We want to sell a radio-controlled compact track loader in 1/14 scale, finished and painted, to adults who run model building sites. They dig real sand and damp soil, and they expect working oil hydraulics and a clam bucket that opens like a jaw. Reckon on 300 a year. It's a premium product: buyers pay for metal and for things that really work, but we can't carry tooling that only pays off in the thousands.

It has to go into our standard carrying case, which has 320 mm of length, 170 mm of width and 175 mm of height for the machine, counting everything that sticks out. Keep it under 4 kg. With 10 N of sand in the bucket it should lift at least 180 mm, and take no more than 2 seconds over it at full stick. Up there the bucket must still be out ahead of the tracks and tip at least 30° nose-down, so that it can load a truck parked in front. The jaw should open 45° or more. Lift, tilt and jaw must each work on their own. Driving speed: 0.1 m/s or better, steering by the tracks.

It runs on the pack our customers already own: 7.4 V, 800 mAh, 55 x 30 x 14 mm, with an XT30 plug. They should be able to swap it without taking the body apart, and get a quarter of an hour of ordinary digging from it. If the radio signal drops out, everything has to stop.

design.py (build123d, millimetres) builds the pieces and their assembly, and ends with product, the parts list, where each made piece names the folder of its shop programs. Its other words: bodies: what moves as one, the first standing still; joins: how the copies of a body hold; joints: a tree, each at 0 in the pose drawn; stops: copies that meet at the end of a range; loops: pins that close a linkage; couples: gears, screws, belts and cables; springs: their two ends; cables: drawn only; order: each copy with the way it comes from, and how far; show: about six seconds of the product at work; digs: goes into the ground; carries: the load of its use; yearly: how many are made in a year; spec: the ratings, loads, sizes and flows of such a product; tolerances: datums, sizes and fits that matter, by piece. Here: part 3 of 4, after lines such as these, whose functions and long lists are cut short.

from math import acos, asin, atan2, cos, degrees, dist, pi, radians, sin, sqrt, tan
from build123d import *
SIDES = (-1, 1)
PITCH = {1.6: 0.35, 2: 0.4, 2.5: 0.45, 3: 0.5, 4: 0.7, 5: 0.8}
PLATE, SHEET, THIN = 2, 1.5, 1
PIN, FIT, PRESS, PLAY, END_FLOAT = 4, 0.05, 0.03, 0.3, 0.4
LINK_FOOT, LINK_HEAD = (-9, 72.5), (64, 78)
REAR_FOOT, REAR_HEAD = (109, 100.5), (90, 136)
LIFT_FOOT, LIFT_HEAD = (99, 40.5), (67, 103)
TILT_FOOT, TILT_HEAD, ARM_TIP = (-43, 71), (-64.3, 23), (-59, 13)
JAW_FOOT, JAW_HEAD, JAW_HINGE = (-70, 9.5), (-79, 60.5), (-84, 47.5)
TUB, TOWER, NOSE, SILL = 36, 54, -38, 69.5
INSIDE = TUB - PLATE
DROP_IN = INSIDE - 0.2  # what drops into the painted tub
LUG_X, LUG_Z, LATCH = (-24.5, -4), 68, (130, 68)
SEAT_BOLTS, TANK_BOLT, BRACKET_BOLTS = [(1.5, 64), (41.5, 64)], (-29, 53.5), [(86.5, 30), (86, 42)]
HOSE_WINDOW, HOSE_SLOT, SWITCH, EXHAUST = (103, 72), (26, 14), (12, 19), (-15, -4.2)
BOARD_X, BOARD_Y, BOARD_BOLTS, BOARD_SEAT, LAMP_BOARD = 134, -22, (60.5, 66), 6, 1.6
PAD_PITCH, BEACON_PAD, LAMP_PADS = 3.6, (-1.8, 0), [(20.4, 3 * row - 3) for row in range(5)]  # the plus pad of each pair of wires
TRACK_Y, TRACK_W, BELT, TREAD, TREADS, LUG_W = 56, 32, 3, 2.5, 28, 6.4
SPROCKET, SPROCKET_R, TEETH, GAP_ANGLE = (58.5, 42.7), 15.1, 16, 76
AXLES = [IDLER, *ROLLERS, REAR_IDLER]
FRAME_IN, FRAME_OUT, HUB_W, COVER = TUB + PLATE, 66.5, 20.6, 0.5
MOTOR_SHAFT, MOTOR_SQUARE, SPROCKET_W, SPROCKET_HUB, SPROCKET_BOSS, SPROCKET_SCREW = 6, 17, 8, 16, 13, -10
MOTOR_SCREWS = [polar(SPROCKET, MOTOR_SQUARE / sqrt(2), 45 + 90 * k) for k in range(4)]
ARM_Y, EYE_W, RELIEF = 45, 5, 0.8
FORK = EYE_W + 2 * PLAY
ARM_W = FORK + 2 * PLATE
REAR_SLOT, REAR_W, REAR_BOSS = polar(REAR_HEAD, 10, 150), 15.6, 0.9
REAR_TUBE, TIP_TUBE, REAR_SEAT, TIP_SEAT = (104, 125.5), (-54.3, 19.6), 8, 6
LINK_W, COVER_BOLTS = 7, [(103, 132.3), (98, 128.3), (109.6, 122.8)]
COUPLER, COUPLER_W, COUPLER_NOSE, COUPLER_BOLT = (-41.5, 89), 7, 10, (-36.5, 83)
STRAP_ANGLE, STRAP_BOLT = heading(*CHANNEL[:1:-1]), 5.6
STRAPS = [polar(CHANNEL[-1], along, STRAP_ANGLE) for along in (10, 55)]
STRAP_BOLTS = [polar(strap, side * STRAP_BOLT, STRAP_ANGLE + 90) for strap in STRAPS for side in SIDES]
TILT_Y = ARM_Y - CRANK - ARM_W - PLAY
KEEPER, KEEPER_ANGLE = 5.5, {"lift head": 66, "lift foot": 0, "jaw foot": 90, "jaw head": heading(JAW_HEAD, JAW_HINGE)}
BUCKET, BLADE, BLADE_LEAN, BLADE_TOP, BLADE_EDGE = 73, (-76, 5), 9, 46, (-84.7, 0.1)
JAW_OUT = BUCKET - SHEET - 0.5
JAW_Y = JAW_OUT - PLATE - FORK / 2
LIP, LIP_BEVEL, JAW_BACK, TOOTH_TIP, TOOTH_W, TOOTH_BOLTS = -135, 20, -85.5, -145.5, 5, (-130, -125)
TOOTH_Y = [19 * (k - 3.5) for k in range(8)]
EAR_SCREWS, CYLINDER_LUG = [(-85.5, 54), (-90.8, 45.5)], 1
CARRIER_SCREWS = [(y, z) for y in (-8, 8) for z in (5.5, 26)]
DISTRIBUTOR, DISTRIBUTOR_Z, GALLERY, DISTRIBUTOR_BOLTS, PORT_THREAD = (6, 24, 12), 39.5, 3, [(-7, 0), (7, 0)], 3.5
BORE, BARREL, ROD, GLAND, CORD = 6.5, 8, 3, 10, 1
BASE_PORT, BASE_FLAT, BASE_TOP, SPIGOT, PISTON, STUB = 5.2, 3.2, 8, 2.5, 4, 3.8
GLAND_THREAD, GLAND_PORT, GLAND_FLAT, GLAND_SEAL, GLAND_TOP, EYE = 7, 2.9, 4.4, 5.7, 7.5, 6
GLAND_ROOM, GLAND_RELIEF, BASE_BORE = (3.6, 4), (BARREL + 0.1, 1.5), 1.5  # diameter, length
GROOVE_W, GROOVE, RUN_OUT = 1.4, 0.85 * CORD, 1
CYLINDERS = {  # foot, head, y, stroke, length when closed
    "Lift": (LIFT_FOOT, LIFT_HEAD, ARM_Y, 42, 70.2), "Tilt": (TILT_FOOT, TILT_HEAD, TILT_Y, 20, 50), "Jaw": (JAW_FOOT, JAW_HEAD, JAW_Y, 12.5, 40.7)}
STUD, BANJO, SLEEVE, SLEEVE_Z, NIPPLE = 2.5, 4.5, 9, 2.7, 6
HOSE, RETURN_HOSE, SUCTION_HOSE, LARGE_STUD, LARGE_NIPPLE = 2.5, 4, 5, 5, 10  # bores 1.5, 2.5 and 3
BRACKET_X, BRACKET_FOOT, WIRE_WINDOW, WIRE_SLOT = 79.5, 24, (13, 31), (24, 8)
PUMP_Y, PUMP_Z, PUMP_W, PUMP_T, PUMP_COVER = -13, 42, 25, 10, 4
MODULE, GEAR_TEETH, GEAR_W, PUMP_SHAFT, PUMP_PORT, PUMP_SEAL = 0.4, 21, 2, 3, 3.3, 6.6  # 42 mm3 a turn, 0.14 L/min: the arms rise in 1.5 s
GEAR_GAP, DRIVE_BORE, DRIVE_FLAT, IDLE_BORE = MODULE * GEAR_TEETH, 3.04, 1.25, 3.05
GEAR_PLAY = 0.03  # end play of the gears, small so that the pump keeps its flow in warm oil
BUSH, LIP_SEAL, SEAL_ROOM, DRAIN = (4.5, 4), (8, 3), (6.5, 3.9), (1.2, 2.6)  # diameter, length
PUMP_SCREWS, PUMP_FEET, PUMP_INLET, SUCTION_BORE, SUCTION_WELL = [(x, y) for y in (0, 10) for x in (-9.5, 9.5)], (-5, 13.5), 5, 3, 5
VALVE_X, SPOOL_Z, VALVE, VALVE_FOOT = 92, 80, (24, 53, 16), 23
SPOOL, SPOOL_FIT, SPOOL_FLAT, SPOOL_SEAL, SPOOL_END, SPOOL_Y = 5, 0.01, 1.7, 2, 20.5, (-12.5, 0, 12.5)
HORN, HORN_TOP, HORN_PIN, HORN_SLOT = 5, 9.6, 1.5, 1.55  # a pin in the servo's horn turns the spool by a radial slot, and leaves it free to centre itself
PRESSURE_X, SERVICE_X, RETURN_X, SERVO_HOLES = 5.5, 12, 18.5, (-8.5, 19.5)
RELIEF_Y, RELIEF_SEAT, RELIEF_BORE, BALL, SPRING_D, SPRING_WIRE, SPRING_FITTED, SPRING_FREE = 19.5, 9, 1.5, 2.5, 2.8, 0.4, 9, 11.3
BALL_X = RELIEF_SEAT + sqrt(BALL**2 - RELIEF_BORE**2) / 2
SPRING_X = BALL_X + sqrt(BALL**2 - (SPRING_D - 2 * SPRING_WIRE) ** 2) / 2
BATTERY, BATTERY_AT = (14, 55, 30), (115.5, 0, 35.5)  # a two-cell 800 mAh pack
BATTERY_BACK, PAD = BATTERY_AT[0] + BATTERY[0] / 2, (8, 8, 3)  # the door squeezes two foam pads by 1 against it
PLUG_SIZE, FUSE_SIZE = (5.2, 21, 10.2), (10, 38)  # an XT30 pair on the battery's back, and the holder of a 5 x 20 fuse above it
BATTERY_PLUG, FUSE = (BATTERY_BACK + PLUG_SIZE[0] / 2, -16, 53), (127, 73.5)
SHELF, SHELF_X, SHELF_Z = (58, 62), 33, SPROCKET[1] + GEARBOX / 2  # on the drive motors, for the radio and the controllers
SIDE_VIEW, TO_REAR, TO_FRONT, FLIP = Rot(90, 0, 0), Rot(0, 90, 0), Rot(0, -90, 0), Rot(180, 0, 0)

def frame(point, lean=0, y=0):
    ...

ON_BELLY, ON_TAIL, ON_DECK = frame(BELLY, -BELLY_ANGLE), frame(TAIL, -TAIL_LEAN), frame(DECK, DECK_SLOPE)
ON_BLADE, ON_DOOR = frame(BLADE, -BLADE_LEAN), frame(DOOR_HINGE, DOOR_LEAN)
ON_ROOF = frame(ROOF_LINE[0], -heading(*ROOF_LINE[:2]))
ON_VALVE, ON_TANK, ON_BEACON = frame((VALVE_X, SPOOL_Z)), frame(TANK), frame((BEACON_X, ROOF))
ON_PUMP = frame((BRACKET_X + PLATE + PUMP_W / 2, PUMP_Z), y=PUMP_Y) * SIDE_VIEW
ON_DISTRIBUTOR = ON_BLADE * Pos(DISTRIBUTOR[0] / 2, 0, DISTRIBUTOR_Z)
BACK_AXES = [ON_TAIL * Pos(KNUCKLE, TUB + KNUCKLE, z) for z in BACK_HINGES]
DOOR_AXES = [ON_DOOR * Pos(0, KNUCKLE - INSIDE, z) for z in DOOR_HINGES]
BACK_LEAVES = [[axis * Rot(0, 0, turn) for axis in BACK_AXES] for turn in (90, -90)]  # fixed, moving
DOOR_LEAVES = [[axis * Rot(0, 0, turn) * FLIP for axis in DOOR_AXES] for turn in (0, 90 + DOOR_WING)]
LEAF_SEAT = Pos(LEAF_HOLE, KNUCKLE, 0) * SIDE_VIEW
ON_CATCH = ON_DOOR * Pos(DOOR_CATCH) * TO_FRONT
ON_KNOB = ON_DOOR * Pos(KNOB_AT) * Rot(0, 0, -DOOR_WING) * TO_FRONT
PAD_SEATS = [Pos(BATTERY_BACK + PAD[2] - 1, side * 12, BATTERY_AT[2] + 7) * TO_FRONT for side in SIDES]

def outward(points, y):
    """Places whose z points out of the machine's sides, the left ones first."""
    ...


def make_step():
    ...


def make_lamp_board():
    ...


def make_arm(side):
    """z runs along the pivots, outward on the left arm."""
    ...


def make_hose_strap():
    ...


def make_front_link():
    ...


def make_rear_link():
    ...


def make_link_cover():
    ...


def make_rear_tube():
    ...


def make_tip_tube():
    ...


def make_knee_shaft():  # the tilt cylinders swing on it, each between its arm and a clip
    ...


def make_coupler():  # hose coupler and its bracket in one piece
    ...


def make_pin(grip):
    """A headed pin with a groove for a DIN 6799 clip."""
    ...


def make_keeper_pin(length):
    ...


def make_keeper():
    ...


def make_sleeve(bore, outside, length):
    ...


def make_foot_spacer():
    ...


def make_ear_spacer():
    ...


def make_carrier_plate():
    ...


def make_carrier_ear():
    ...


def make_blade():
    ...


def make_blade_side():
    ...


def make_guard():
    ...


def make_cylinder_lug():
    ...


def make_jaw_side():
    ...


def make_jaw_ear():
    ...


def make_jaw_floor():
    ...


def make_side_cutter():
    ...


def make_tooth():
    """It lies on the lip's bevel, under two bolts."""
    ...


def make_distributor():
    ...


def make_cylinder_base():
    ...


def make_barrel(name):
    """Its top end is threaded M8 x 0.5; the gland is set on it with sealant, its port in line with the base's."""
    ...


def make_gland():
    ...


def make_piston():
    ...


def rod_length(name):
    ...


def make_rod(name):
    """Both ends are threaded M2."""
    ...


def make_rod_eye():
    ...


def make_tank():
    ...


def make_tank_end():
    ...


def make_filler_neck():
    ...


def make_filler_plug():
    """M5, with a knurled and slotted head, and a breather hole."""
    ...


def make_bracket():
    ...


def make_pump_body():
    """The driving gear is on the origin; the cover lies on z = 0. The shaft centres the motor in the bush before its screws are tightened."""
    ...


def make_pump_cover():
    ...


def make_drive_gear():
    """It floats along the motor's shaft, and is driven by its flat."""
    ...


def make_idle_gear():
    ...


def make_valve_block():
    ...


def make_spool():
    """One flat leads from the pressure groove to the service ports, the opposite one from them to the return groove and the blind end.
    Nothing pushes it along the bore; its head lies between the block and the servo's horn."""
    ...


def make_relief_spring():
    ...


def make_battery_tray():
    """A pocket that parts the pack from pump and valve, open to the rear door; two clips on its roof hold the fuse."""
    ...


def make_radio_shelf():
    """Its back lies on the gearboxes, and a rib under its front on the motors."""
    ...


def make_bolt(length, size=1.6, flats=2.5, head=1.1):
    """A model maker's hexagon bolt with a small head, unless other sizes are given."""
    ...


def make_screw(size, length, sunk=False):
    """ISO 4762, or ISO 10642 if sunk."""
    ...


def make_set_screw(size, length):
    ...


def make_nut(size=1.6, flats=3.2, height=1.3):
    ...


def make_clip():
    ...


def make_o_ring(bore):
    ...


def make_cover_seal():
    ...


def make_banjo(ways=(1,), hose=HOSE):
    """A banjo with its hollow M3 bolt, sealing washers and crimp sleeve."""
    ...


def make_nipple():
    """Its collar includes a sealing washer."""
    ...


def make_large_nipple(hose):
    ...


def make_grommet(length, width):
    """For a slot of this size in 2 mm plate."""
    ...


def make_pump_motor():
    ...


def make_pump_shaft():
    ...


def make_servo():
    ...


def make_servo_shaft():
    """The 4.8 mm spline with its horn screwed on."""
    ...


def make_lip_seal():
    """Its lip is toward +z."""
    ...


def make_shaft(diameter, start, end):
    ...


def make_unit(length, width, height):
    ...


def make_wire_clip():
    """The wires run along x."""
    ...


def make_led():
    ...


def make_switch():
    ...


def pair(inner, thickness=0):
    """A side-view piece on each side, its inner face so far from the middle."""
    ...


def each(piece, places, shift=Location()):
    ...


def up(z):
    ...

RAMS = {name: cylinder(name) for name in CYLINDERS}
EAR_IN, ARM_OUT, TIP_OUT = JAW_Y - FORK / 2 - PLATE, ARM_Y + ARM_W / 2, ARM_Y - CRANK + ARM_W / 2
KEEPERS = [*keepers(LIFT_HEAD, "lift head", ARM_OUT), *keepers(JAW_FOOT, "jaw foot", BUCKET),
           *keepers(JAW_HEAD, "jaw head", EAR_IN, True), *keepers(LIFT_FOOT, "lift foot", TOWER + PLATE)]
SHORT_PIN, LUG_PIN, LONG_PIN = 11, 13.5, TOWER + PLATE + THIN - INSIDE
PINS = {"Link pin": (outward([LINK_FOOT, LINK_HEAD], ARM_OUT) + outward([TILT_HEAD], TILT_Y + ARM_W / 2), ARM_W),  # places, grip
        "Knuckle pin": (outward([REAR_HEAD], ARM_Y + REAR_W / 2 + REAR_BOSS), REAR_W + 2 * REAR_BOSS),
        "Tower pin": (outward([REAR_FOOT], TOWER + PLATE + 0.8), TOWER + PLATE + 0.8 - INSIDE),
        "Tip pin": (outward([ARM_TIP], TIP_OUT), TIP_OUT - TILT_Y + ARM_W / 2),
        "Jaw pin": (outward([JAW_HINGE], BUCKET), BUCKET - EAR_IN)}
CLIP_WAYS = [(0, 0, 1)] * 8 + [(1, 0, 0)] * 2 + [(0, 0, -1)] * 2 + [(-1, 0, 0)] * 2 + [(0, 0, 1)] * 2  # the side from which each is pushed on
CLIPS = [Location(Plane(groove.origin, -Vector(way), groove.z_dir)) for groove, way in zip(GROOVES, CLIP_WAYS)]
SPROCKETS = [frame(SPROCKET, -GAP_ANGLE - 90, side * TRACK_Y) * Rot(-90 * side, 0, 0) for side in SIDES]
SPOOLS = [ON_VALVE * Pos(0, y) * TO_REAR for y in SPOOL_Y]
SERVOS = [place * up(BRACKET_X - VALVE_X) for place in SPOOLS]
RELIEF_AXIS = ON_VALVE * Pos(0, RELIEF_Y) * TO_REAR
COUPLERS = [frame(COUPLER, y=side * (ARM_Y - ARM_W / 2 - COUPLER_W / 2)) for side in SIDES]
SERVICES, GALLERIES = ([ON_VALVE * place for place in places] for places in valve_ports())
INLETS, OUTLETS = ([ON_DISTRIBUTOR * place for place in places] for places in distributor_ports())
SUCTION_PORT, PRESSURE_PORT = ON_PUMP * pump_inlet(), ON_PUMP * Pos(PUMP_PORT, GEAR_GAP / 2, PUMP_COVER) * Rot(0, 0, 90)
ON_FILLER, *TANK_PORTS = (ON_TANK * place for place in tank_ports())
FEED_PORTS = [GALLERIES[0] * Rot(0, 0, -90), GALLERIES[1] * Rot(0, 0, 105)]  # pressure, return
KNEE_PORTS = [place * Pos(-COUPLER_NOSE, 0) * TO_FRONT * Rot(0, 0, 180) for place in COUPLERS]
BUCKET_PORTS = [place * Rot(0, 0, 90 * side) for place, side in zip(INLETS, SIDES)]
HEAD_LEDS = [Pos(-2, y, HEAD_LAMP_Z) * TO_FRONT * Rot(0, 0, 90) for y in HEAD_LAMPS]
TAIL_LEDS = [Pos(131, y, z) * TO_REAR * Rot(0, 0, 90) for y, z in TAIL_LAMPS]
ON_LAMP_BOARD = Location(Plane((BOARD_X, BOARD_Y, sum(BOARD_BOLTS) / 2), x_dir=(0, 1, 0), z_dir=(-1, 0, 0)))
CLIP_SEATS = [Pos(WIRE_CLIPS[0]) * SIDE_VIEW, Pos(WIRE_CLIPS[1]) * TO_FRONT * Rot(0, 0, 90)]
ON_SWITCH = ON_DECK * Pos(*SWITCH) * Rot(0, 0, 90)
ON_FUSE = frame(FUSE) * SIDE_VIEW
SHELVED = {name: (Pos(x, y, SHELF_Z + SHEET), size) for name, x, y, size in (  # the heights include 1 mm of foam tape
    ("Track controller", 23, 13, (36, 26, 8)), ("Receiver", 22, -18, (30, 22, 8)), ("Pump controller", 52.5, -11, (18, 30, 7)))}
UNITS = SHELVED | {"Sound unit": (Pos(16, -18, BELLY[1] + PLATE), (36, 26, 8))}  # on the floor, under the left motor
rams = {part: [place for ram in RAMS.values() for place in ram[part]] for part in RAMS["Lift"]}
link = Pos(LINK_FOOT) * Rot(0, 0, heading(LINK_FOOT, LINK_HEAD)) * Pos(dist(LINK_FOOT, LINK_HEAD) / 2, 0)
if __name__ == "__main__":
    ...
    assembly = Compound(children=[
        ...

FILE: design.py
        *each(make_screw(2, 8), outward(MOTOR_SCREWS, FRAME_IN)),  # Motor screw

        pair(ARM_Y)[0] * make_arm(-1),  # Left arm-1
        pair(ARM_Y)[1] * make_arm(1),  # Right arm-1
        frame(TIP_TUBE) * SIDE_VIEW * make_tip_tube(),  # Tip tube-1
        frame(TILT_FOOT) * SIDE_VIEW * make_knee_shaft(),  # Knee shaft-1
        *each(make_coupler(), pair(ARM_Y - ARM_W / 2 - COUPLER_W, COUPLER_W)),  # Coupler
        *each(make_bolt(12), outward([COUPLER_BOLT], ARM_OUT)),  # Coupler bolt

        *each(make_hose_strap(), [place * Pos(p) * Rot(0, 0, STRAP_ANGLE + 90) for place in pair(ARM_Y - ARM_W / 2 - COVER, COVER) for p in STRAPS]),  # Hose strap
        *each(make_bolt(3), outward(STRAP_BOLTS, ARM_Y - ARM_W / 2 - COVER), FLIP),  # Strap bolt
        *each(make_front_link(), pair(ARM_Y), link),  # Front link
        *each(make_rear_link(), pair(ARM_Y)),  # Rear link
        frame(REAR_TUBE) * SIDE_VIEW * make_rear_tube(),  # Rear tube-1
        *each(make_link_cover(), pair(ARM_Y + REAR_W / 2, THIN)),  # Link cover
        *each(make_bolt(4), outward(COVER_BOLTS, ARM_Y + REAR_W / 2 + THIN)),  # Link bolt
        *each(make_pin(PINS["Link pin"][1]), PINS["Link pin"][0]),  # Link pin
        *each(make_pin(PINS["Knuckle pin"][1]), PINS["Knuckle pin"][0]),  # Knuckle pin
        *each(make_pin(PINS["Tower pin"][1]), PINS["Tower pin"][0]),  # Tower pin
        *each(make_pin(PINS["Tip pin"][1]), PINS["Tip pin"][0]),  # Tip pin
        *each(make_pin(PINS["Jaw pin"][1]), PINS["Jaw pin"][0]),  # Jaw pin
        *each(make_clip(), CLIPS),  # Clip
        *each(make_keeper(), KEEPERS),  # Keeper

        *each(make_keeper_pin(SHORT_PIN), KEEPERS[:2] + KEEPERS[4:6], up(THIN)),  # Keeper pin
        *each(make_keeper_pin(LUG_PIN), KEEPERS[2:4], up(THIN)),  # Lug pin
        *each(make_keeper_pin(LONG_PIN), KEEPERS[6:], up(THIN)),  # Foot pin
        *each(make_bolt(3), KEEPERS, Pos(KEEPER, 0, THIN)),  # Keeper bolt
        *each(make_foot_spacer(), outward([LIFT_FOOT], TUB + PLAY / 2) + outward([LIFT_FOOT], ARM_Y + BARREL / 2 + PLAY / 2)),  # Foot spacer
        ON_BLADE * make_carrier_plate(),  # Carrier plate-1
        *each(make_carrier_ear(), pair(TILT_Y - ARM_W / 2, PLATE) + pair(TILT_Y + FORK / 2, PLATE)),  # Carrier ear
        *each(make_screw(2, 4), [ON_BLADE * Pos(PLATE, y, z) * TO_REAR for y, z in CARRIER_SCREWS]),  # Carrier screw

        make_blade(),  # Blade-1
        *each(make_blade_side(), pair(BUCKET - SHEET, SHEET)),  # Blade side
        *each(make_guard(), pair(BUCKET - SHEET, SHEET)),  # Guard
        *each(make_cylinder_lug(), pair(JAW_Y - BARREL / 2 - PLAY - CYLINDER_LUG, CYLINDER_LUG) + pair(JAW_Y + BARREL / 2 + PLAY, CYLINDER_LUG)),  # Cylinder lug
        make_jaw_floor(),  # Jaw floor-1
        *each(make_jaw_side(), pair(JAW_OUT - PLATE, PLATE)),  # Jaw side
        *each(make_side_cutter(), pair(JAW_OUT, THIN)),  # Side cutter
        *each(make_jaw_ear(), pair(EAR_IN, PLATE)),  # Jaw ear
        *each(make_ear_spacer(), outward(EAR_SCREWS, EAR_IN + PLATE)),  # Ear spacer
        *each(make_bolt(10), outward(EAR_SCREWS, JAW_OUT)),  # Ear bolt
        *each(make_tooth(), [Pos(0, y) * SIDE_VIEW for y in TOOTH_Y]),  # Tooth
        *each(make_bolt(4), [Pos(x, y, 4) for y in TOOTH_Y for x in TOOTH_BOLTS]),  # Tooth bolt
        ON_DISTRIBUTOR * make_distributor(),  # Distributor-1
        *each(make_bolt(8), [ON_DISTRIBUTOR * Pos(DISTRIBUTOR[0] / 2, y, z) * TO_REAR for y, z in DISTRIBUTOR_BOLTS]),  # Distributor bolt

        *each(make_cylinder_base(), rams["base"]),  # Cylinder base
        *each(make_barrel("Lift"), RAMS["Lift"]["barrel"]),  # Lift barrel
        *each(make_barrel("Tilt"), RAMS["Tilt"]["barrel"]),  # Tilt barrel
        *each(make_barrel("Jaw"), RAMS["Jaw"]["barrel"]),  # Jaw barrel
        *each(make_rod("Lift"), RAMS["Lift"]["rod"]),  # Lift rod
        *each(make_rod("Tilt"), RAMS["Tilt"]["rod"]),  # Tilt rod
        *each(make_rod("Jaw"), RAMS["Jaw"]["rod"]),  # Jaw rod
        *each(make_gland(), rams["gland"]),  # Gland
        *each(make_piston(), rams["piston"]),  # Piston
        *each(make_rod_eye(), rams["eye"]),  # Rod eye
        *each(make_o_ring(3), rams["rod seal"]),  # Rod seal
        *each(make_o_ring(4.7), rams["piston seal"]),  # Piston seal
        *each(make_banjo(), rams["foot port"]),  # Foot banjo
        *each(make_banjo(), rams["head port"]),  # Head banjo
        *each(make_banjo(), KNEE_PORTS),  # Knee banjo
        *each(make_nipple(), COUPLERS, TO_REAR),  # Knee nipple
        *each(make_banjo(), BUCKET_PORTS),  # Bucket banjo
        *each(make_nipple(), OUTLETS),  # Bucket nipple

        ON_TANK * make_tank(),  # Tank-1
        *each(make_tank_end(), pair(DROP_IN - PLATE, PLATE)),  # Tank end
        make_step(),  # Step-1
        *each(make_bolt(8), outward([TANK_BOLT], TUB)),  # Tank bolt
        ON_FILLER * make_filler_neck(),  # Filler neck-1
        ON_FILLER * up(1) * make_sleeve(5.3, 10, 1),  # Filler washer-1
        ON_FILLER * up(2) * make_filler_plug(),  # Filler plug-1
        TANK_PORTS[0] * make_large_nipple(RETURN_HOSE),  # Return nipple-1
        *each(make_large_nipple(SUCTION_HOSE), [TANK_PORTS[1], SUCTION_PORT]),  # Suction nipple
        *each(make_grommet(*HOSE_SLOT), pair(INSIDE, PLATE), Pos(HOSE_WINDOW) * Rot(0, 0, 90)),  # Hose grommet
        Pos(BRACKET_X + PLATE / 2, *WIRE_WINDOW) * TO_REAR * Rot(0, 0, 90) * make_grommet(*WIRE_SLOT),  # Wire grommet-1
        make_bracket(),  # Bracket-1
        *each(make_bolt(4), outward(BRACKET_BOLTS, TUB)),  # Bracket bolt
        ON_PUMP * make_pump_body(),  # Pump body-1
        ON_PUMP * make_pump_cover(),  # Pump cover-1
        ON_PUMP * Pos(0, GEAR_GAP / 2, 0.2 - CORD / 2) * make_cover_seal(),  # Cover seal-1
        ON_PUMP * up(-PUMP_T) * make_lip_seal(),  # Shaft seal-1
        ON_PUMP * up(SEAL_ROOM[1] - PUMP_T) * make_sleeve(PUMP_SHAFT + 0.03, *BUSH),  # Pump bush-1
        ON_PUMP * up(-GEAR_W - GEAR_PLAY / 2) * Rot(0, 0, 90) * make_drive_gear(),  # Drive gear-1
        ON_PUMP * Pos(0, GEAR_GAP, -GEAR_W - GEAR_PLAY / 2) * Rot(0, 0, 90) * make_idle_gear(),  # Idle gear-1
        ON_PUMP * Pos(0, GEAR_GAP, -8.1) * make_shaft(3, 0, 8),  # Gear pin-1
        ON_PUMP * up(-PUMP_T) * make_pump_motor(),  # Pump motor-1
        ON_PUMP * up(-PUMP_T) * Rot(0, 0, 90) * make_pump_shaft(),  # Pump shaft-1
        *each(make_screw(2, 18), [ON_PUMP * Pos(*p, PUMP_COVER) for p in PUMP_SCREWS[:2]]),  # Pump tie screw
        *each(make_screw(2, 8), [ON_PUMP * Pos(*p, PUMP_COVER) for p in PUMP_SCREWS[2:]]),  # Pump screw
        PRESSURE_PORT * make_banjo(),  # Pump banjo-1
        *each(make_screw(2.5, 6), [Pos(BRACKET_X, PUMP_Y + PUMP_T / 2, PUMP_Z + z) for z in PUMP_FEET] + [Pos(BRACKET_X, side * VALVE_FOOT, SPOOL_Z) for side in SIDES], TO_FRONT),  # Module screw
        ON_VALVE * make_valve_block(),  # Valve block-1
        *each(make_spool(), SPOOLS),  # Spool
        *each(make_o_ring(3.2), SPOOLS, up(SPOOL_SEAL)),  # Spool seal
        *each(make_servo(), SERVOS),  # Servo
        *each(make_servo_shaft(), SERVOS),  # Servo shaft
        *each(make_shaft(HORN_PIN, 0, 4), SERVOS, Pos(HORN, 0, HORN_TOP - 2)),  # Horn pin
        *each(make_screw(2, 4), [place * Pos(x, 0, -2) * FLIP for place in SERVOS for x in SERVO_HOLES]),  # Servo screw
        RELIEF_AXIS * up(BALL_X) * Sphere(BALL / 2),  # Relief ball-1
        RELIEF_AXIS * up(SPRING_X) * make_relief_spring(),  # Relief spring-1
        RELIEF_AXIS * up(SPRING_X + SPRING_FITTED + 8) * make_set_screw(4, 8),  # Relief screw-1
        RELIEF_AXIS * up(VALVE[0]) * make_nut(4, 7, 2),  # Relief nut-1
        *each(make_set_screw(3, 3), GALLERIES[2:]),  # Gallery plug
        *each(make_banjo(SIDES), SERVICES[:4]),  # Twin banjo
        *each(make_banjo(), SERVICES[4:] + FEED_PORTS[:1]),  # Valve banjo
        FEED_PORTS[1] * make_banjo(hose=RETURN_HOSE),  # Return banjo-1

        make_battery_tray(),  # Battery tray-1
        Pos(BATTERY_AT) * make_unit(*BATTERY),  # Battery-1
        Pos(BATTERY_PLUG) * make_unit(*PLUG_SIZE),  # Battery plug-1
        *each(make_unit(*PAD), PAD_SEATS),  # Battery pad
        ON_FUSE * make_shaft(FUSE_SIZE[0], -FUSE_SIZE[1] / 2, FUSE_SIZE[1] / 2),  # Fuse-1
        Pos(SHELF_X, 0, SHELF_Z) * make_radio_shelf(),  # Radio shelf-1
        UNITS["Sound unit"][0] * make_unit(*UNITS["Sound unit"][1]),  # Sound unit-1
        UNITS["Track controller"][0] * make_unit(*UNITS["Track controller"][1]),  # Track controller-1
        UNITS["Receiver"][0] * make_unit(*UNITS["Receiver"][1]),  # Receiver-1
        UNITS["Pump controller"][0] * make_unit(*UNITS["Pump controller"][1]),  # Pump controller-1
        ON_SWITCH * make_switch(),  # Switch-1
        ON_LAMP_BOARD * make_lamp_board(),  # Lamp board-1
        *each(make_bolt(10), [Pos(BOARD_X - LAMP_BOARD, BOARD_Y, z) * TO_FRONT for z in BOARD_BOLTS]),  # Board bolt
        *each(make_nut(), [Pos(BOARD_X + BOARD_SEAT, BOARD_Y, z) * TO_REAR for z in BOARD_BOLTS]),  # Board nut
        *each(make_wire_clip(), CLIP_SEATS),  # Wire clip
        *each(make_led(), HEAD_LEDS),  # Head lamp
        *each(make_led(), TAIL_LEDS),  # Tail lamp
    ])

# ---------------------------------------------------------------- the product

GREEN, BLACK, STEEL = "#72d62c paint", "#1f2229 paint", "stainless steel"
MADE = {  # (material, finish): pieces
    ("stainless steel 304", GREEN): "Floor, Tub side, Tower plate, Left tower back, Right tower back, Tower boss, Left fender, Right fender, Lug shelf, Lug cheek, "
                                    "Deck, Left cab side, Right cab side, Roof, Cab wall, Link cover, Hose strap, Tank, Tank end",
    ("stainless steel 304", BLACK): "Latch lug, Belly guard, Grille, Roof grille, Inner plate, Outer plate, Idler cover, Frame cover, Hub cap, Carrier plate, "
                                    "Carrier ear, Blade, Blade side, Guard, Cylinder lug, Jaw floor, Jaw side, Side cutter, Jaw ear, Tooth",
    ("stainless steel 304", STEEL): "Keeper, Keeper pin, Lug pin, Foot pin, Bracket, Lift barrel, Tilt barrel, Jaw barrel",
    ("stainless steel 303", STEEL): "Roller, Rear idler, Front idler, Sprocket, Knee shaft, Link pin, Knuckle pin, Tower pin, Lift rod, Tilt rod, Jaw rod, Spool",
    ("stainless spring steel 301", BLACK): "Handrail",
    ("steel C45", "blackened steel"): "Tip pin, Jaw pin",
    ("mild steel S235", "blackened steel"): "Tip tube",
    ("aluminium 6061-T6", GREEN): "Left arm, Right arm, Front link, Rear link, Rear tube, Coupler",
    ("aluminium 6061-T6", BLACK): "Exhaust, Ear spacer, Door knob",
    ("aluminium 6061-T6", "aluminium"): "Pump body",
    ("brass C360", BLACK): "Gland",
    ("brass C360", "nickel"): "Cylinder base",
    ("brass C260", "nickel"): "Rod eye",
    ("brass C360", "brass"): "Axle, Idler axle, Idler slide, Foot spacer, Piston, Distributor, Filler neck, Filler plug, Pump cover, Valve block",
    ("case-hardening steel 16MnCr5", "steel"): "Drive gear, Idle gear",
    ("spring steel", "steel"): "Relief spring",
    ("rubber NR", "#24272d rubber"): "Track",
    ("PA12", "#1f2229 plastic"): "Step, Rear door, Seat insert, Beacon base, Battery tray, Radio shelf",
    ("PA12", GREEN): "Header",
    ("resin", "clear"): "Beacon lens",
    ("acrylic", "clear"): "Cab door",
    ("FR4", "black"): "Beacon board, Lamp board",
}
BOLTS = {2: "Hinge, Grille, Skylight, Cover", 3: "Roof, Rail, Hub, Keeper, Strap", 4: "Deck, Door, Leaf, Link, Tooth, Bracket, Knob", 6: "Header, Cab, Seat",
         7: "Beacon", 8: "Tank, Distributor", 10: "Ear, Board", 12: "Coupler"}
STANDARD = {"ISO4762 M1.6x3": "Exhaust screw", "ISO4762 M2x4": "Frame screw, Carrier screw, Servo screw", "ISO4762 M2x6": "Latch screw", "ISO4762 M2x8": "Motor screw, Pump screw",
            "ISO4762 M2x18": "Pump tie screw", "ISO4762 M2.5x6": "Axle screw, Slide screw, Module screw", "ISO4017 M2.5x6": "Axle bolt", "ISO10642 M2x10": "Guard screw",
            "ISO4017 M3x30": "Jack bolt", "ISO2338 1.5x4": "Horn pin", "ISO4026 M3x3": "Gallery plug", "ISO4026 M3x4": "Sprocket screw", "ISO4026 M4x8": "Relief screw",
            "ISO4035 M4": "Relief nut", "NYLON M5": "Filler washer", "MAGNET 5x2": "Magnet",
            "ISO4032 M1.6": "Leaf nut, Board nut", "INSERT M2x4": "Insert", "DIN6799 3.2": "Clip", "BALL 2.5": "Relief ball",
            "ORING 3x1": "Rod seal", "ORING 3.2x1": "Spool seal", "ORING 4.7x1": "Piston seal", "LED 3": "Head lamp, Tail lamp", "SWITCH rocker": "Switch"}


def thread(size, start, end, male=True, at=(0, 0), pitch=None):
    return {"male": male, "d": size, "pitch": pitch or PITCH[size], "from": [*at, start], "to": [*at, end]}


def bought(names, name, finish, material, grams=None, threads=()):
    entry = {"bought": name, "finish": finish, "material": material, **({"grams": grams} if grams else {}), **({"threads": threads} if threads else {})}
    return {piece: entry for piece in names.split(", ")}


GEAR_MOTOR, PUMP_MOTOR = "right-angle gear motor 7.4 V 5 W, 80 rpm, 0.4 Nm", "brushless motor 24 x 30, 7.4 V 12 W, 3300 rpm, 0.035 Nm, 3 mm shaft with a flat"
SERVO, HINGE = "micro servo 23 x 12 with metal horn, 5 V, 0.2 Nm", "miniature butt hinge 8 x 13"
pieces = {name: {"folder": name.lower().replace(" ", "_"), "material": material, "finish": finish} for (material, finish), names in MADE.items() for name in names.split(", ")}
pieces |= {name: {"bought": size} for size, names in STANDARD.items() for name in names.split(", ")}
for length, names in BOLTS.items():
    for name in names.split(", "):
        kind, pitch = ("thread-forming", -PITCH[1.6]) if name in ("Door", "Header", "Cab", "Seat", "Beacon", "Tank") else ("model", PITCH[1.6])
        pieces |= bought(f"{name} bolt", f"{kind} hexagon bolt M1.6 x {length}, 2.5 across flats", "blackened steel" if name in ("Ear", "Skylight") else STEEL,
                         "stainless steel 304", threads=[thread(1.6, 0, -length, pitch=pitch)])
for names, name in (("Foot banjo, Head banjo, Knee banjo, Bucket banjo, Pump banjo, Valve banjo", "banjo"), ("Twin banjo", "twin banjo"),
                    ("Knee nipple, Bucket nipple", "straight nipple with sealing washer")):
    pieces |= bought(names, f"hydraulic {name} M3 for 2.5 mm hose, 4 MPa", "nickel", "brass C360", threads=[thread(3, 0, -STUD)])

pieces |= {
    **bought("Return banjo", "hydraulic banjo M3 for 4 mm hose, 4 MPa", "nickel", "brass C360", threads=[thread(3, 0, -STUD)]),
    **bought("Return nipple", "hydraulic straight nipple M5 for 4 mm hose", "nickel", "brass C360", threads=[thread(5, 0, -LARGE_STUD)]),
    **bought("Suction nipple", "hydraulic straight nipple M5 for 5 mm hose", "nickel", "brass C360", threads=[thread(5, 0, -LARGE_STUD)]),
    **bought("Hose grommet", "oval grommet for a slot 26 x 14 in 2 mm plate", "black rubber", "rubber NBR"),
    **bought("Wire grommet", "oval grommet for a slot 24 x 8 in 2 mm plate", "black rubber", "rubber NBR"),
    **bought("Battery plug", "XT30 plug and socket, 15 A", "yellow plastic", "PA6", 2),
    **bought("Fuse", "fuse 5 x 20, 10 A slow, in an in-line holder", "black plastic", "plastic", 5),
    **bought("Battery pad", "self-adhesive foam pad 8 x 8 x 3", "black rubber", "foam"),
    **bought("Track ply", "endless woven polyester band 313 x 10 x 0.5, 60 N at 1% stretch", "#24272d rubber", "fabric"),
    **bought("Shaft seal", "radial shaft lip seal 3 x 8 x 3 NBR", "black rubber", "rubber NBR"),
    **bought("Gear pin", "hardened and ground dowel pin ISO 8734 3 m6 x 8, 60 HRC", "steel", "bearing steel 100Cr6"),
    **bought("Pump bush", "wrapped bronze bush 3 x 4.5 x 4", "bronze", "phosphor bronze"),
    **bought("Gear motor", GEAR_MOTOR, "brass", "steel", 125, [thread(2, 0, -6, False, (x * MOTOR_SQUARE / 2, y * MOTOR_SQUARE / 2)) for x in SIDES for y in SIDES]),
    **bought("Motor shaft", GEAR_MOTOR, "steel", "steel", 7),
    **bought("Pump motor", PUMP_MOTOR, "#c8781e paint", "aluminium", 52, [thread(2, 0, -5, False, p) for p in PUMP_SCREWS[:2]]),
    **bought("Pump shaft", PUMP_MOTOR, "steel", "steel"),
    **bought("Servo", SERVO, "black plastic", "ABS", 12),
    **bought("Servo shaft", SERVO, "aluminium", "aluminium", 1),
    **bought("Hinge, Hinge leaf", HINGE, STEEL, "stainless steel 304"),
    **bought("Wire clip", "self-adhesive cable clamp for a 3 mm bundle", "black plastic", "PA6"),
    **bought("Cover seal", "O-ring 17.5 x 1 NBR", "black rubber", "rubber NBR"),
    **bought("Battery", "lithium polymer pack 7.4 V 800 mAh 25C with balance lead", "grey plastic", "plastic", 46),
    **bought("Receiver", "radio receiver 2.4 GHz, 10 channels, 5 V", "black plastic", "ABS", 8),
    **bought("Track controller", "two-channel brushed speed controller 7.4 V 2 x 5 A with 5 V 3 A regulator and low-voltage cut-off", "black plastic", "ABS", 14),
    **bought("Pump controller", "brushless speed controller 7.4 V 6 A with low-voltage cut-off", "red plastic", "ABS", 9),
    **bought("Sound unit", "sound and light controller with speaker, 5 V 2 W", "black plastic", "ABS", 14),
}
for name, (foot, head, y, stroke, closed) in CYLINDERS.items():
    top, end = SPIGOT + PISTON + stroke, rod_length(name) / 2
    pieces[f"{name} barrel"]["threads"] = [thread(BARREL, top, top - GLAND_THREAD - 0.5, pitch=0.5)]
    pieces[f"{name} rod"]["threads"] = [thread(2, side * (end + STUB), side * (end + RUN_OUT)) for side in SIDES]
pieces["Gland"]["threads"] = [thread(BARREL, -GLAND_THREAD, -GLAND_RELIEF[1], False, pitch=0.5)]
pieces["Piston"]["threads"] = [thread(2, 0, PISTON, False)]
pieces["Rod eye"]["threads"] = [thread(2, -EYE, -PIN / 2, False)]
pieces["Filler plug"]["threads"] = [thread(5, -6.5, -1.5)]
pieces["Filler neck"]["threads"] = [thread(5, -6, 1, False)]


def copies(names, *numbers):
    """The copies of these numbers of each piece, or their first ones."""
    return [f"{name}-{k}" for name in names.split(", ") for k in numbers or (1,)]


def count(names, last, first=1):
    return copies(names, *range(first, last + 1))


def point(place, *local):
    return list((place * Pos(local or (0, 0, 0))).position)


def way_of(place, axis=(0, 0, 1)):
    return list(Vector(point(place, *axis)) - place.position)


LEFT, RIGHT, FRONT, BACK, TOP, BELOW = (0, -1, 0), (0, 1, 0), (-1, 0, 0), (1, 0, 0), (0, 0, 1), (0, 0, -1)
HANDS = (("left", 1, -1), ("right", 2, 1))  # name, number of the copy, side
bodies = {
    "frame": ["Floor-1"],
    "rear links": count("Rear link, Link cover, Knuckle pin", 2) + ["Rear tube-1"] + count("Link bolt", 6) + copies("Clip", 7, 8),
    "arms": copies("Left arm, Right arm, Tip tube, Knee shaft") + count("Coupler, Coupler bolt, Knee banjo, Knee nipple, Keeper, Keeper pin, Keeper bolt, Tip pin", 2)
            + count("Hose strap", 4) + count("Strap bolt", 8) + copies("Link pin, Clip", 2, 4) + copies("Clip", 11, 12, 15, 16),
    "bucket": copies("Carrier plate, Blade, Distributor") + count("Carrier ear, Carrier screw, Cylinder lug, Bucket nipple", 4) + copies("Link pin, Clip", 5, 6)
              + count("Blade side, Guard, Distributor bolt, Bucket banjo, Jaw pin, Lug pin", 2) + copies("Keeper, Keeper bolt", 3, 4) + copies("Clip", 13, 14),
    "jaw": ["Jaw floor-1"] + count("Jaw side, Side cutter, Jaw ear", 2) + count("Ear spacer, Ear bolt", 4) + count("Tooth", 8) + count("Tooth bolt", 16)
           + copies("Keeper, Keeper bolt", 5, 6) + copies("Keeper pin", 3, 4),
    "rear door": copies("Rear door, Lamp board") + ["Insert-3", "Wire clip-2"] + count("Hinge leaf, Door bolt, Board bolt, Board nut, Tail lamp, Battery pad", 2),
    "cab door": copies("Cab door, Magnet, Door knob, Knob bolt") + copies("Hinge leaf", 3, 4) + count("Leaf bolt, Leaf nut", 2),
    "latch": ["Latch screw-1"],
    "drive gear": copies("Drive gear, Pump shaft"),
    "idle gear": ["Idle gear-1"],
    "relief ball": ["Relief ball-1"],
}
KEPT = count("Keeper pin, Lug pin", 2) + copies("Keeper pin", 3, 4) + count("Foot pin", 2)  # the pin of each keeper
joints, loops, couples, stops = [], [], [], []


def joint(name, kind, on, moves, at, axis=RIGHT, **more):
    joints.append({"name": name, "type": kind, "on": on, "moves": moves, "at": at, "axis": axis, **more})


def spot(pivot, y=0):
    return [pivot[0], y, pivot[1]]


def ram_name(name, hand):
    return name.lower() if hand == "left" else f"right {name.lower()}"


joint("rear links", "hinge", "frame", "rear links", spot(REAR_FOOT))
joint("arms", "hinge", "rear links", "arms", spot(REAR_HEAD))
joint("bucket", "hinge", "arms", "bucket", spot(ARM_TIP))
joint("jaw hinge", "hinge", "bucket", "jaw", spot(JAW_HINGE))
for hand, k, side in HANDS:
    bodies[f"{hand} front link"] = [f"Front link-{k}"]
    joint(f"{hand} front link", "hinge", "frame", f"{hand} front link", spot(LINK_FOOT, side * ARM_Y))
    loops.append({"between": [f"{hand} front link", "arms"], "at": spot(LINK_HEAD, side * ARM_Y), "axis": RIGHT})
    for first, (name, base, driven) in zip((0, 2, 4), (("Lift", "frame", "arms"), ("Tilt", "arms", "bucket"), ("Jaw", "bucket", "jaw"))):
        foot, head, y, stroke, closed = CYLINDERS[name]
        barrel, rod, out = f"{hand} {name.lower()} barrel", f"{hand} {name.lower()} rod", dist(foot, head) - closed
        bodies[barrel] = [f"{name} barrel-{k}"] + copies("Cylinder base, Gland, Rod seal, Foot banjo, Head banjo", first + k)
        bodies[rod] = [f"{name} rod-{k}"] + copies("Piston, Piston seal, Rod eye", first + k)
        travel = {"range": [-out, 0 if name == "Jaw" else stroke - out], "after": {"lift": 20} if name == "Tilt" else {},
                  "holds_by": [f"Piston seal-{first + k}", f"{name} barrel-{k}"]}  # the oil behind the shut spool holds it
        joint(barrel, "hinge", base, barrel, spot(foot, side * y))
        joint(ram_name(name, hand), "slide", barrel, rod, spot(foot, side * y), way_of(RAMS[name]["base"][0]), **(travel if hand == "left" else {}))
        if hand == "left":
            stops += [{"joint": name.lower(), "at": -out, "between": copies("Piston, Cylinder base", first + k)},
                      {"joint": "jaw", "at": 0, "between": copies("Jaw floor, Blade")} if name == "Jaw" else {"joint": name.lower(), "at": stroke - out, "between": copies("Piston, Gland", first + k)}]
        loops.append({"between": [rod, driven], "at": spot(head, side * y), "axis": RIGHT})
    bodies[f"{hand} sprocket"] = copies("Sprocket, Sprocket screw, Hub cap, Motor shaft", k) + count("Hub bolt", 10 * k, 10 * k - 9)
    joint(f"{hand} drive", "hinge", "frame", f"{hand} sprocket", spot(SPROCKET, side * TRACK_Y))
    for wheel, axle in zip([f"Front idler-{k}", *count("Roller", 4 * k, 4 * k - 3), f"Rear idler-{k}"], AXLES):
        bodies[wheel.lower()] = [wheel]
        joint(wheel.lower(), "hinge", "frame", wheel.lower(), spot(axle, side * TRACK_Y))
        couples.append({"follows": wheel.lower(), "drive": f"{hand} drive", "between": [wheel, f"Sprocket-{k}"], "belt": f"Track-{k}"})
for k, name in enumerate(("lift spool", "tilt spool", "jaw spool"), 1):
    bodies[name] = copies("Spool, Spool seal, Servo shaft, Horn pin", k)
    joint(name, "hinge", "frame", name, point(SPOOLS[k - 1]), BACK, range=[-60, 60], holds_by=copies("Servo, Servo shaft", k))
joint("pump", "hinge", "frame", "drive gear", point(ON_PUMP))
joint("idle gear", "hinge", "frame", "idle gear", point(ON_PUMP, 0, GEAR_GAP, 0))
couples.append({"follows": "idle gear", "drive": "pump", "ratio": -1, "between": ["Idle gear-1", "Drive gear-1"]})
joint("relief", "slide", "frame", "relief ball", point(RELIEF_AXIS, 0, 0, BALL_X), BACK, range=[0, 0.6], holds_by="load")
joint("latch", "screw", "rear door", "latch", spot(LATCH, -TUB), LEFT, pitch=PITCH[2], range=[0, 16 * 360], comes_out=True)
# The open rear door swings free; shut, the latch screw clamps it to its lug
joint("rear door", "hinge", "frame", "rear door", point(BACK_AXES[0]), way_of(BACK_AXES[0]), range=[0, 90], after={"latch": 16 * 360}, holds_by="hand")
# Two magnets keep the cab door shut; with the arms down it opens by 55 degrees only
joint("cab door", "hinge", "frame", "cab door", point(DOOR_AXES[0]), way_of(DOOR_AXES[0]), range=[0, 85], after={"lift": 41.5}, holds_by="hand")

# Welds are TIG. Solder is tin-silver, run before the seals go in. Every screw that goes into metal, but for the latch screw, the filler plug, the idler slides' and those in the acrylic door, has thread locker
joins = [["Latch lug-1", "Tub side-1", "weld"], *[[ear, "Carrier plate-1", "weld"] for ear in count("Carrier ear", 4)], *[[lug, "Blade-1", "weld"] for lug in count("Cylinder lug", 4)],
         *[[part, "Tank-1", "solder"] for part in copies("Filler neck, Return nipple, Suction nipple")], *[[*both, "solder"] for both in zip(count("Keeper", 8), KEPT)],
         *[[arm, "Tip tube-1", "press"] for arm in copies("Left arm, Right arm")], *[[part, "Pump body-1", "press"] for part in copies("Pump bush, Shaft seal")],
         *[[*copies("Horn pin, Servo shaft", k), "press"] for k in (1, 2, 3)], ["Fuse-1", "Battery tray-1", "snap"],
         ["Magnet-1", "Cab door-1", "glue"], ["Magnet-2", "Seat insert-1", "glue"], ["Switch-1", "Deck-1", "snap"],
         ["Battery-1", "Battery tray-1", "rests"],  # the pads of the shut door keep it in
         *[[*both, "snap"] for both in zip(count("Hose grommet", 2) + ["Wire grommet-1"], count("Tub side", 2) + ["Bracket-1"])],  # squeezed into their slots
         *[[*both, "press"] for both in zip(count("Insert", 3), copies("Battery tray, Battery tray, Rear door"))],  # knurled, and set with heat
         ["Wire clip-1", "Tub side-2", "glue"], ["Wire clip-2", "Rear door-1", "glue"], ["Sound unit-1", "Floor-1", "glue"], *[[f"{name}-1", "Radio shelf-1", "glue"] for name in SHELVED],  # on foam tape
         *[["Radio shelf-1", motor, "glue"] for motor in count("Gear motor", 2)], ["Battery plug-1", "Battery-1", "glue"],  # on hook-and-loop tape
         *[[plug, "Valve block-1", "glue"] for plug in count("Gallery plug", 2) + ["Relief screw-1"]], ["Suction nipple-2", "Pump body-1", "glue"],
         *[[part, "Distributor-1", "glue"] for part in count("Bucket nipple", 4)], *[[*copies("Knee nipple, Coupler", k), "glue"] for k in (1, 2)]]  # sealant in the threads
for number, (barrel, rod) in enumerate(zip(count("Lift barrel, Tilt barrel, Jaw barrel", 2), count("Lift rod, Tilt rod, Jaw rod", 2)), 1):
    base, gland, piston, eye = copies("Cylinder base, Gland, Piston, Rod eye", number)
    joins += [[base, barrel, "solder"], [gland, barrel, "glue"], [piston, rod, "glue"], [eye, rod, "glue"]]  # the glue is sealant that locks the threads
for hand, k, side in HANDS:
    back, fender, tub, tower = *copies(f"{hand.title()} tower back, {hand.title()} fender"), *copies("Tub side, Tower plate", k)
    joins += [[*both, "weld"] for both in (
        (tub, "Floor-1"), (back, tub), (fender, tub), (tower, back), (tower, fender), (f"Tower boss-{k}", tower), (f"Lug shelf-{k}", tub),
        (f"Lug cheek-{k}", f"Lug shelf-{k}"), (f"Lug cheek-{k + 2}", f"Lug shelf-{k}"), (f"Tank end-{k}", "Tank-1"), (f"Blade side-{k}", "Blade-1"),
        copies("Guard, Blade side", k), (f"Jaw side-{k}", "Jaw floor-1"), copies("Side cutter, Jaw side", k))]
    joins += [[f"Rear link-{k}", "Rear tube-1", "press"], [f"Head lamp-{k}", "Header-1", "glue"], [f"Tail lamp-{k}", "Rear door-1", "glue"],
              [f"Battery pad-{k}", "Rear door-1", "glue"], [*copies("Idler axle, Idler slide", k), "press"], *[[f"Track-{k}", ply, "overmould"] for ply in copies("Track ply", 2 * k - 1, 2 * k)]]


def put(names, way=TOP, travel=160):
    return {"put": names, "from": way_of(way) if isinstance(way, Location) else way, "travel": travel}


def led(names, *path):
    return {"put": names, "path": path}


def sides(names, last=2, first=1):
    """The first half of the copies of each piece comes from the left, the rest from the right."""
    middle = (first + last) // 2
    return [step for name in names.split(", ") for step in (put(count(name, middle, first), LEFT), put(count(name, last, middle + 1), RIGHT))]


def group(name, first, *steps):
    return {"group": name, "steps": [{"put": [first]}, *steps]}


def clips(*numbers):
    return [put([f"Clip-{k}"], CLIP_WAYS[k - 1]) for k in numbers]


def build_cylinder(name, k, number):
    ram = {part: places[k - 1] for part, places in RAMS[name].items()}
    ahead, behind = ram["base"], ram["base"] * FLIP
    return [group(f"{name} piston {k}", f"Piston-{number}", put([f"Piston seal-{number}"], ahead), put([f"{name} rod-{k}"], ahead)),
            group(f"{name} gland {k}", f"Gland-{number}", put([f"Rod seal-{number}"], behind)),
            group(f"{name} cylinder {k}", f"Cylinder base-{number}", put([f"{name} barrel-{k}"], ahead), put([f"@{name} piston {k}"], ahead), put([f"@{name} gland {k}"], ahead),
                  put([f"Rod eye-{number}"], ahead), put([f"Foot banjo-{number}"], ram["foot port"]), put([f"Head banjo-{number}"], ram["head port"]))]


def build_frame(hand, k, side):
    out, axles = (0, side, 0), (5 * k, 5 * k - 4)
    return group(f"{hand} track frame", f"Inner plate-{k}", put(count("Axle", *axles), out), put([f"@{hand} slide"], out),
                 put(count("Axle screw", *axles) + copies("Slide screw", 2 * k - 1, 2 * k), (0, -side, 0)), put([f"Jack bolt-{k}"], FRONT),
                 put(copies("Front idler, Rear idler", k) + count("Roller", 4 * k, 4 * k - 3), out), put([f"Outer plate-{k}"], out), put(count("Axle bolt", *axles), out))


BEHIND_BLADE, UNDER_BELLY, LIFT_WAY = ON_BLADE * TO_REAR, ON_BELLY * FLIP, RAMS["Lift"]["base"][0]
order = [  # paint follows the welds, and hoses and wires go in with the units that they join
    # welding and soldering
    {"put": ["Floor-1"]}, *sides("Tub side"), put(["Latch lug-1"], BACK), put(copies("Left tower back, Left fender"), LEFT), put(copies("Right tower back, Right fender"), RIGHT),
    *sides("Tower plate, Tower boss, Lug shelf"), put(count("Lug cheek", 2)), put(copies("Lug cheek", 3, 4)),
    *[group(f"keeper {k}", f"Keeper-{k}", put([pin], KEEPERS[k - 1])) for k, pin in enumerate(KEPT, 1)],
    *[step for first, name in zip((0, 2, 4), CYLINDERS) for k in (1, 2) for step in build_cylinder(name, k, first + k)],
    # drive and running gear
    put(["Hose grommet-1"], RIGHT, 20), put(["Hose grommet-2"], LEFT, 20),
    put(["Sound unit-1"]), group("tray", "Battery tray-1", put(count("Insert", 2), UNDER_BELLY)), put(["@tray"]),
    put(["Belly guard-1"], UNDER_BELLY), put(count("Guard screw", 2), UNDER_BELLY),
    *[led(copies("Gear motor, Motor shaft", k), (0, -21.5 * side, 0), (0, 0, 100)) for hand, k, side in HANDS],
    *[group(f"{hand} slide", f"Idler slide-{k}", put([f"Idler axle-{k}"], (0, side, 0))) for hand, k, side in HANDS],
    *[step for hand, k, side in HANDS for step in (build_frame(hand, k, side), put([f"@{hand} track frame"], (0, side, 0)))],
    *sides("Frame screw", 4), *sides("Motor screw", 8), *sides("Idler cover"), *sides("Frame cover", 4), *sides("Cover bolt", 14), *sides("Sprocket"),
    put(count("Sprocket screw", 2), SPROCKETS[0] * TO_REAR), *sides("Hub cap"), *sides("Hub bolt", 20),
    # tank and power module
    group("tank", "Tank-1", *sides("Tank end"), put(["Filler neck-1"]), put(["Filler washer-1"]), put(["Filler plug-1"]), put(copies("Return nipple, Suction nipple"), BACK)), put(["@tank"]), put(["Step-1"]), *sides("Tank bolt"),
    group("pump", "Pump body-1", put(copies("Gear pin, Pump bush"), LEFT), put(["Shaft seal-1"], RIGHT), put(copies("Pump motor, Pump shaft"), RIGHT),
          *[put(copies(name), LEFT) for name in ("Drive gear", "Idle gear", "Cover seal", "Pump cover")], put(count("Pump tie screw, Pump screw", 2), LEFT), put(["Pump banjo-1"], LEFT), put(["Suction nipple-2"], FRONT)),
    *[group(f"spool {k}", f"Spool-{k}", put([f"Spool seal-{k}"], BACK)) for k in (1, 2, 3)],
    *[{"group": f"servo {k}", "steps": [{"put": copies("Servo, Servo shaft", k)}, put([f"Horn pin-{k}"], BACK)]} for k in (1, 2, 3)],
    group("valve", "Valve block-1", *[put([f"@spool {k}"], FRONT) for k in (1, 2, 3)], *[put(copies(name), BACK) for name in ("Relief ball", "Relief spring", "Relief screw", "Relief nut")],
          put(count("Gallery plug", 2), RIGHT), put(["Valve banjo-3", "Return banjo-1"], LEFT), put(copies("Twin banjo", 1, 3) + ["Valve banjo-1"]), put(copies("Twin banjo", 2, 4) + ["Valve banjo-2"], BELOW)),
    group("module", "Bracket-1", put(["Wire grommet-1"], FRONT), put(["@pump"], BACK), put(["@valve"], BACK), put(count("Module screw", 4), FRONT),
          *[put([f"@servo {k}"], FRONT) for k in (1, 2, 3)], put(count("Servo screw", 6), FRONT)),
    put(["@module"]), *sides("Bracket bolt", 4), put(["Radio shelf-1"]), put([f"{name}-1" for name in SHELVED]),
    *[step for hand, k, side in HANDS for step in ({"group": f"{hand} track", "steps": [{"put": copies("Track ply", 2 * k - 1, 2 * k)}, put([f"Track-{k}"], LEFT)]},
                                                   put([f"@{hand} track"], (0, side, 0)))],
    # deck and cab
    group("deck", "Deck-1", put(["Switch-1"], ON_DECK), put(["Exhaust-1"], ON_DECK * TO_REAR), put(["Exhaust screw-1"], ON_DECK * TO_REAR)), put(["@deck"]), *sides("Deck bolt", 4),
    group("roof", "Roof-1", put(["Roof grille-1"], ON_ROOF), put(count("Skylight bolt", 4), ON_ROOF), *[put(copies(f"Beacon {name}")) for name in ("base", "board", "lens")],
          put(count("Beacon bolt", 2), BELOW)),
    group("header", "Header-1", put(count("Head lamp", 2), BACK)),
    group("seat", "Seat insert-1", put(["Magnet-2"], ON_CATCH)),
    group("door", "Cab door-1", put(["Magnet-1"], ON_CATCH), put(["Door knob-1"], ON_KNOB), put(["Knob bolt-1"], ON_KNOB * FLIP),
          put(copies("Hinge, Hinge leaf", 3), DOOR_LEAVES[1][0] * LEAF_SEAT), put(copies("Hinge, Hinge leaf", 4), DOOR_LEAVES[1][0] * LEAF_SEAT),
          put(count("Leaf bolt", 2), DOOR_LEAVES[1][0] * LEAF_SEAT), put(count("Leaf nut", 2), DOOR_LEAVES[1][0] * LEAF_SEAT * FLIP)),
    group("cab", "Left cab side-1", put(["@seat"], RIGHT), put(["@door"], FRONT), put(copies("Hinge bolt", 3, 4), RIGHT), put(["Cab wall-1"]), put(["@header"], RIGHT),
          put(["@roof"]), put(["Right cab side-1"], RIGHT), *sides("Roof bolt", 8), *sides("Header bolt, Grille, Handrail, Rail bolt, Cab bolt"), *sides("Cab bolt", 4, 3), *sides("Grille bolt", 8)),
    put(["@cab"]), *sides("Seat bolt", 4),
    # loader
    put(count("Front link", 2)), put(["Link pin-1"], LEFT), put(["Link pin-3"], RIGHT), *clips(1, 3),
    put(count("Foot spacer", 4), BELOW), *[put([f"@Lift cylinder {k}"], LIFT_WAY) for k in (1, 2)], put(["@keeper 7"], LEFT), put(["@keeper 8"], RIGHT), *sides("Keeper bolt", 8, 7),
    group("rear links", "Rear tube-1", *sides("Rear link, Link cover"), *sides("Link bolt", 6)), put(["@rear links"]), *sides("Tower pin"), *clips(9, 10),
    group("arms", "Left arm-1", put(["Tip tube-1"], RIGHT), put(["Right arm-1"], RIGHT), *[put([f"@Tilt cylinder {k}"], FRONT) for k in (1, 2)], put(["Knee shaft-1"], RIGHT), *clips(15, 16),
          put(count("Hose strap", 4)), *[put(count("Strap bolt", 4 * k, 4 * k - 3), (0, -side, 0), 20) for hand, k, side in HANDS],
          put(count("Coupler", 2)), *sides("Coupler bolt"), put(count("Knee banjo", 2), FRONT), led(count("Knee nipple", 2), (3, 0, 0), (0, 0, 100))),
    put(["@arms"], LIFT_WAY), *sides("Knuckle pin"), put(["Link pin-2"], LEFT), put(["Link pin-4"], RIGHT), *clips(2, 4, 7, 8),
    put(["@keeper 1"], LEFT), put(["@keeper 2"], RIGHT), *sides("Keeper bolt"),
    group("carrier", "Carrier plate-1", put(count("Carrier ear", 4), BEHIND_BLADE)), put(["@carrier"], FRONT), *sides("Tip pin"), *sides("Link pin", 6, 5), *clips(5, 6, 11, 12),
    # bucket
    group("jaw", "Jaw floor-1", *sides("Jaw side, Side cutter"), put(count("Tooth", 8)), put(count("Tooth bolt", 16)), put(count("Ear spacer", 4)), put(count("Jaw ear", 2)), *sides("Ear bolt", 4)),
    group("bucket", "Blade-1", put(count("Cylinder lug", 4), BEHIND_BLADE), *sides("Blade side, Guard"), put(["Distributor-1"], BEHIND_BLADE), put(count("Distributor bolt", 2), BEHIND_BLADE),
          put(count("Bucket banjo", 2), BEHIND_BLADE), *[led(copies("Bucket nipple", 2 * k - 1, 2 * k), (0, 3 * side, 0), (50, 0, 0)) for hand, k, side in HANDS],
          put(["@jaw"], (-1, 0, 1)), *sides("Jaw pin"), *clips(13, 14),
          *[put([f"@Jaw cylinder {k}"], BACK) for k in (1, 2)], put(["@keeper 3"], LEFT), put(["@keeper 4"], RIGHT), *sides("Keeper bolt", 4, 3),
          *[step for k, side in ((5, 1), (6, -1)) for step in (led([f"@keeper {k}"], (0, 15 * side, 0), (0, 0, 50)), led([f"Keeper bolt-{k}"], (0, 6 * side, 0), (0, 0, 50)))]),
    put(["@bucket"], FRONT), led(copies("Carrier screw", 1, 3), way_of(BEHIND_BLADE, (0, 0, 5)), (0, 0, -50)), led(copies("Carrier screw", 2, 4), way_of(BEHIND_BLADE, (0, 0, 18)), (0, 0, 25), (-10, 0, 10), (0, 0, 120)),

    # battery and rear door
    led(["Wire clip-1"], (0, -1, 0), (50, 0, 0)), put(["Battery-1"], BACK), put(copies("Battery plug, Fuse"), BACK),
    group("rear door", "Rear door-1", put(["Insert-3"], LEFT), put(["Wire clip-2", *count("Battery pad", 2)], FRONT), put(count("Tail lamp", 2), FRONT), put(["Lamp board-1"], FRONT), put(count("Board bolt", 2), FRONT), put(count("Board nut", 2), BACK),
          *[put(copies("Hinge, Hinge leaf", k), BACK_LEAVES[1][0] * LEAF_SEAT) for k in (1, 2)], put(count("Door bolt", 2), BACK_LEAVES[1][0] * LEAF_SEAT)),
    put(["@rear door"], ON_TAIL * TO_REAR), put(count("Hinge bolt", 2), ON_TAIL * TO_REAR), put(["Latch screw-1"], LEFT),
]

# Hoses and wires, with slack at the hinges
cables = []


def cable(diameter, finish, *stations):
    """A station is (body, point) or (body, point, direction); without a direction the cable runs on from its neighbours."""
    through = []
    for k, (body, at, *way) in enumerate(stations):
        before, after = stations[max(k - 1, 0)][1], stations[min(k + 1, len(stations) - 1)][1]
        through.append([body, list(at), list(Vector(way[0] if way else Vector(after) - Vector(before)).normalized())])
    cables.append({"d": diameter, "finish": finish, "through": through})


def run(body, *points, side=1):
    return [(body, (x, side * y, z)) for x, y, z in points]


def banjo(body, place, end=1):
    return body, point(place, end * SLEEVE, 0, SLEEVE_Z), way_of(place, (end, 0, 0))


def nipple(body, place, length=NIPPLE):
    return body, point(place, 0, 0, length), way_of(place)


def hose(start, *rest, size=HOSE):
    *between, (body, mouth, way) = rest
    cable(size, "black rubber", start, *between, (body, mouth, -Vector(way)))


def leads(diameter, start, between, end, apart):
    """A red and a black wire side by side; each end is (body, plus, minus)."""
    for k, (side, finish) in enumerate(zip(SIDES, ("red plastic", "black plastic")), 1):
        cable(diameter, finish, (start[0], start[k]), *[(body, Vector(at) + Vector(apart) * side * diameter * 0.55) for body, at in between], (end[0], end[k]))


def terminals(name, x, y, z=3.5):
    """Two points on the wall of a unit; x and y count from -1 to 1."""
    place, (length, width, height) = UNITS[name]
    return "frame", *[point(place, x * length / 2 + side * 0.8 * (abs(y) == 1), y * width / 2 + side * 0.8 * (abs(x) == 1), z) for side in SIDES]


def pads(body, place, pad, z):
    return body, point(place, *pad, z), point(place, pad[0] + PAD_PITCH, pad[1], z)


hose(nipple("frame", TANK_PORTS[1], LARGE_NIPPLE), nipple("frame", SUCTION_PORT, LARGE_NIPPLE), size=SUCTION_HOSE)
hose(banjo("frame", PRESSURE_PORT), banjo("frame", FEED_PORTS[0]))
hose(banjo("frame", FEED_PORTS[1]), *run("frame", (100, -30.5, 96), (88, -31.7, 92), (79, -31.7, 78), (73, -24, 61), (70, -9, 56.5), (63, -4, 50.5)), nipple("frame", TANK_PORTS[0], LARGE_NIPPLE), size=RETURN_HOSE)
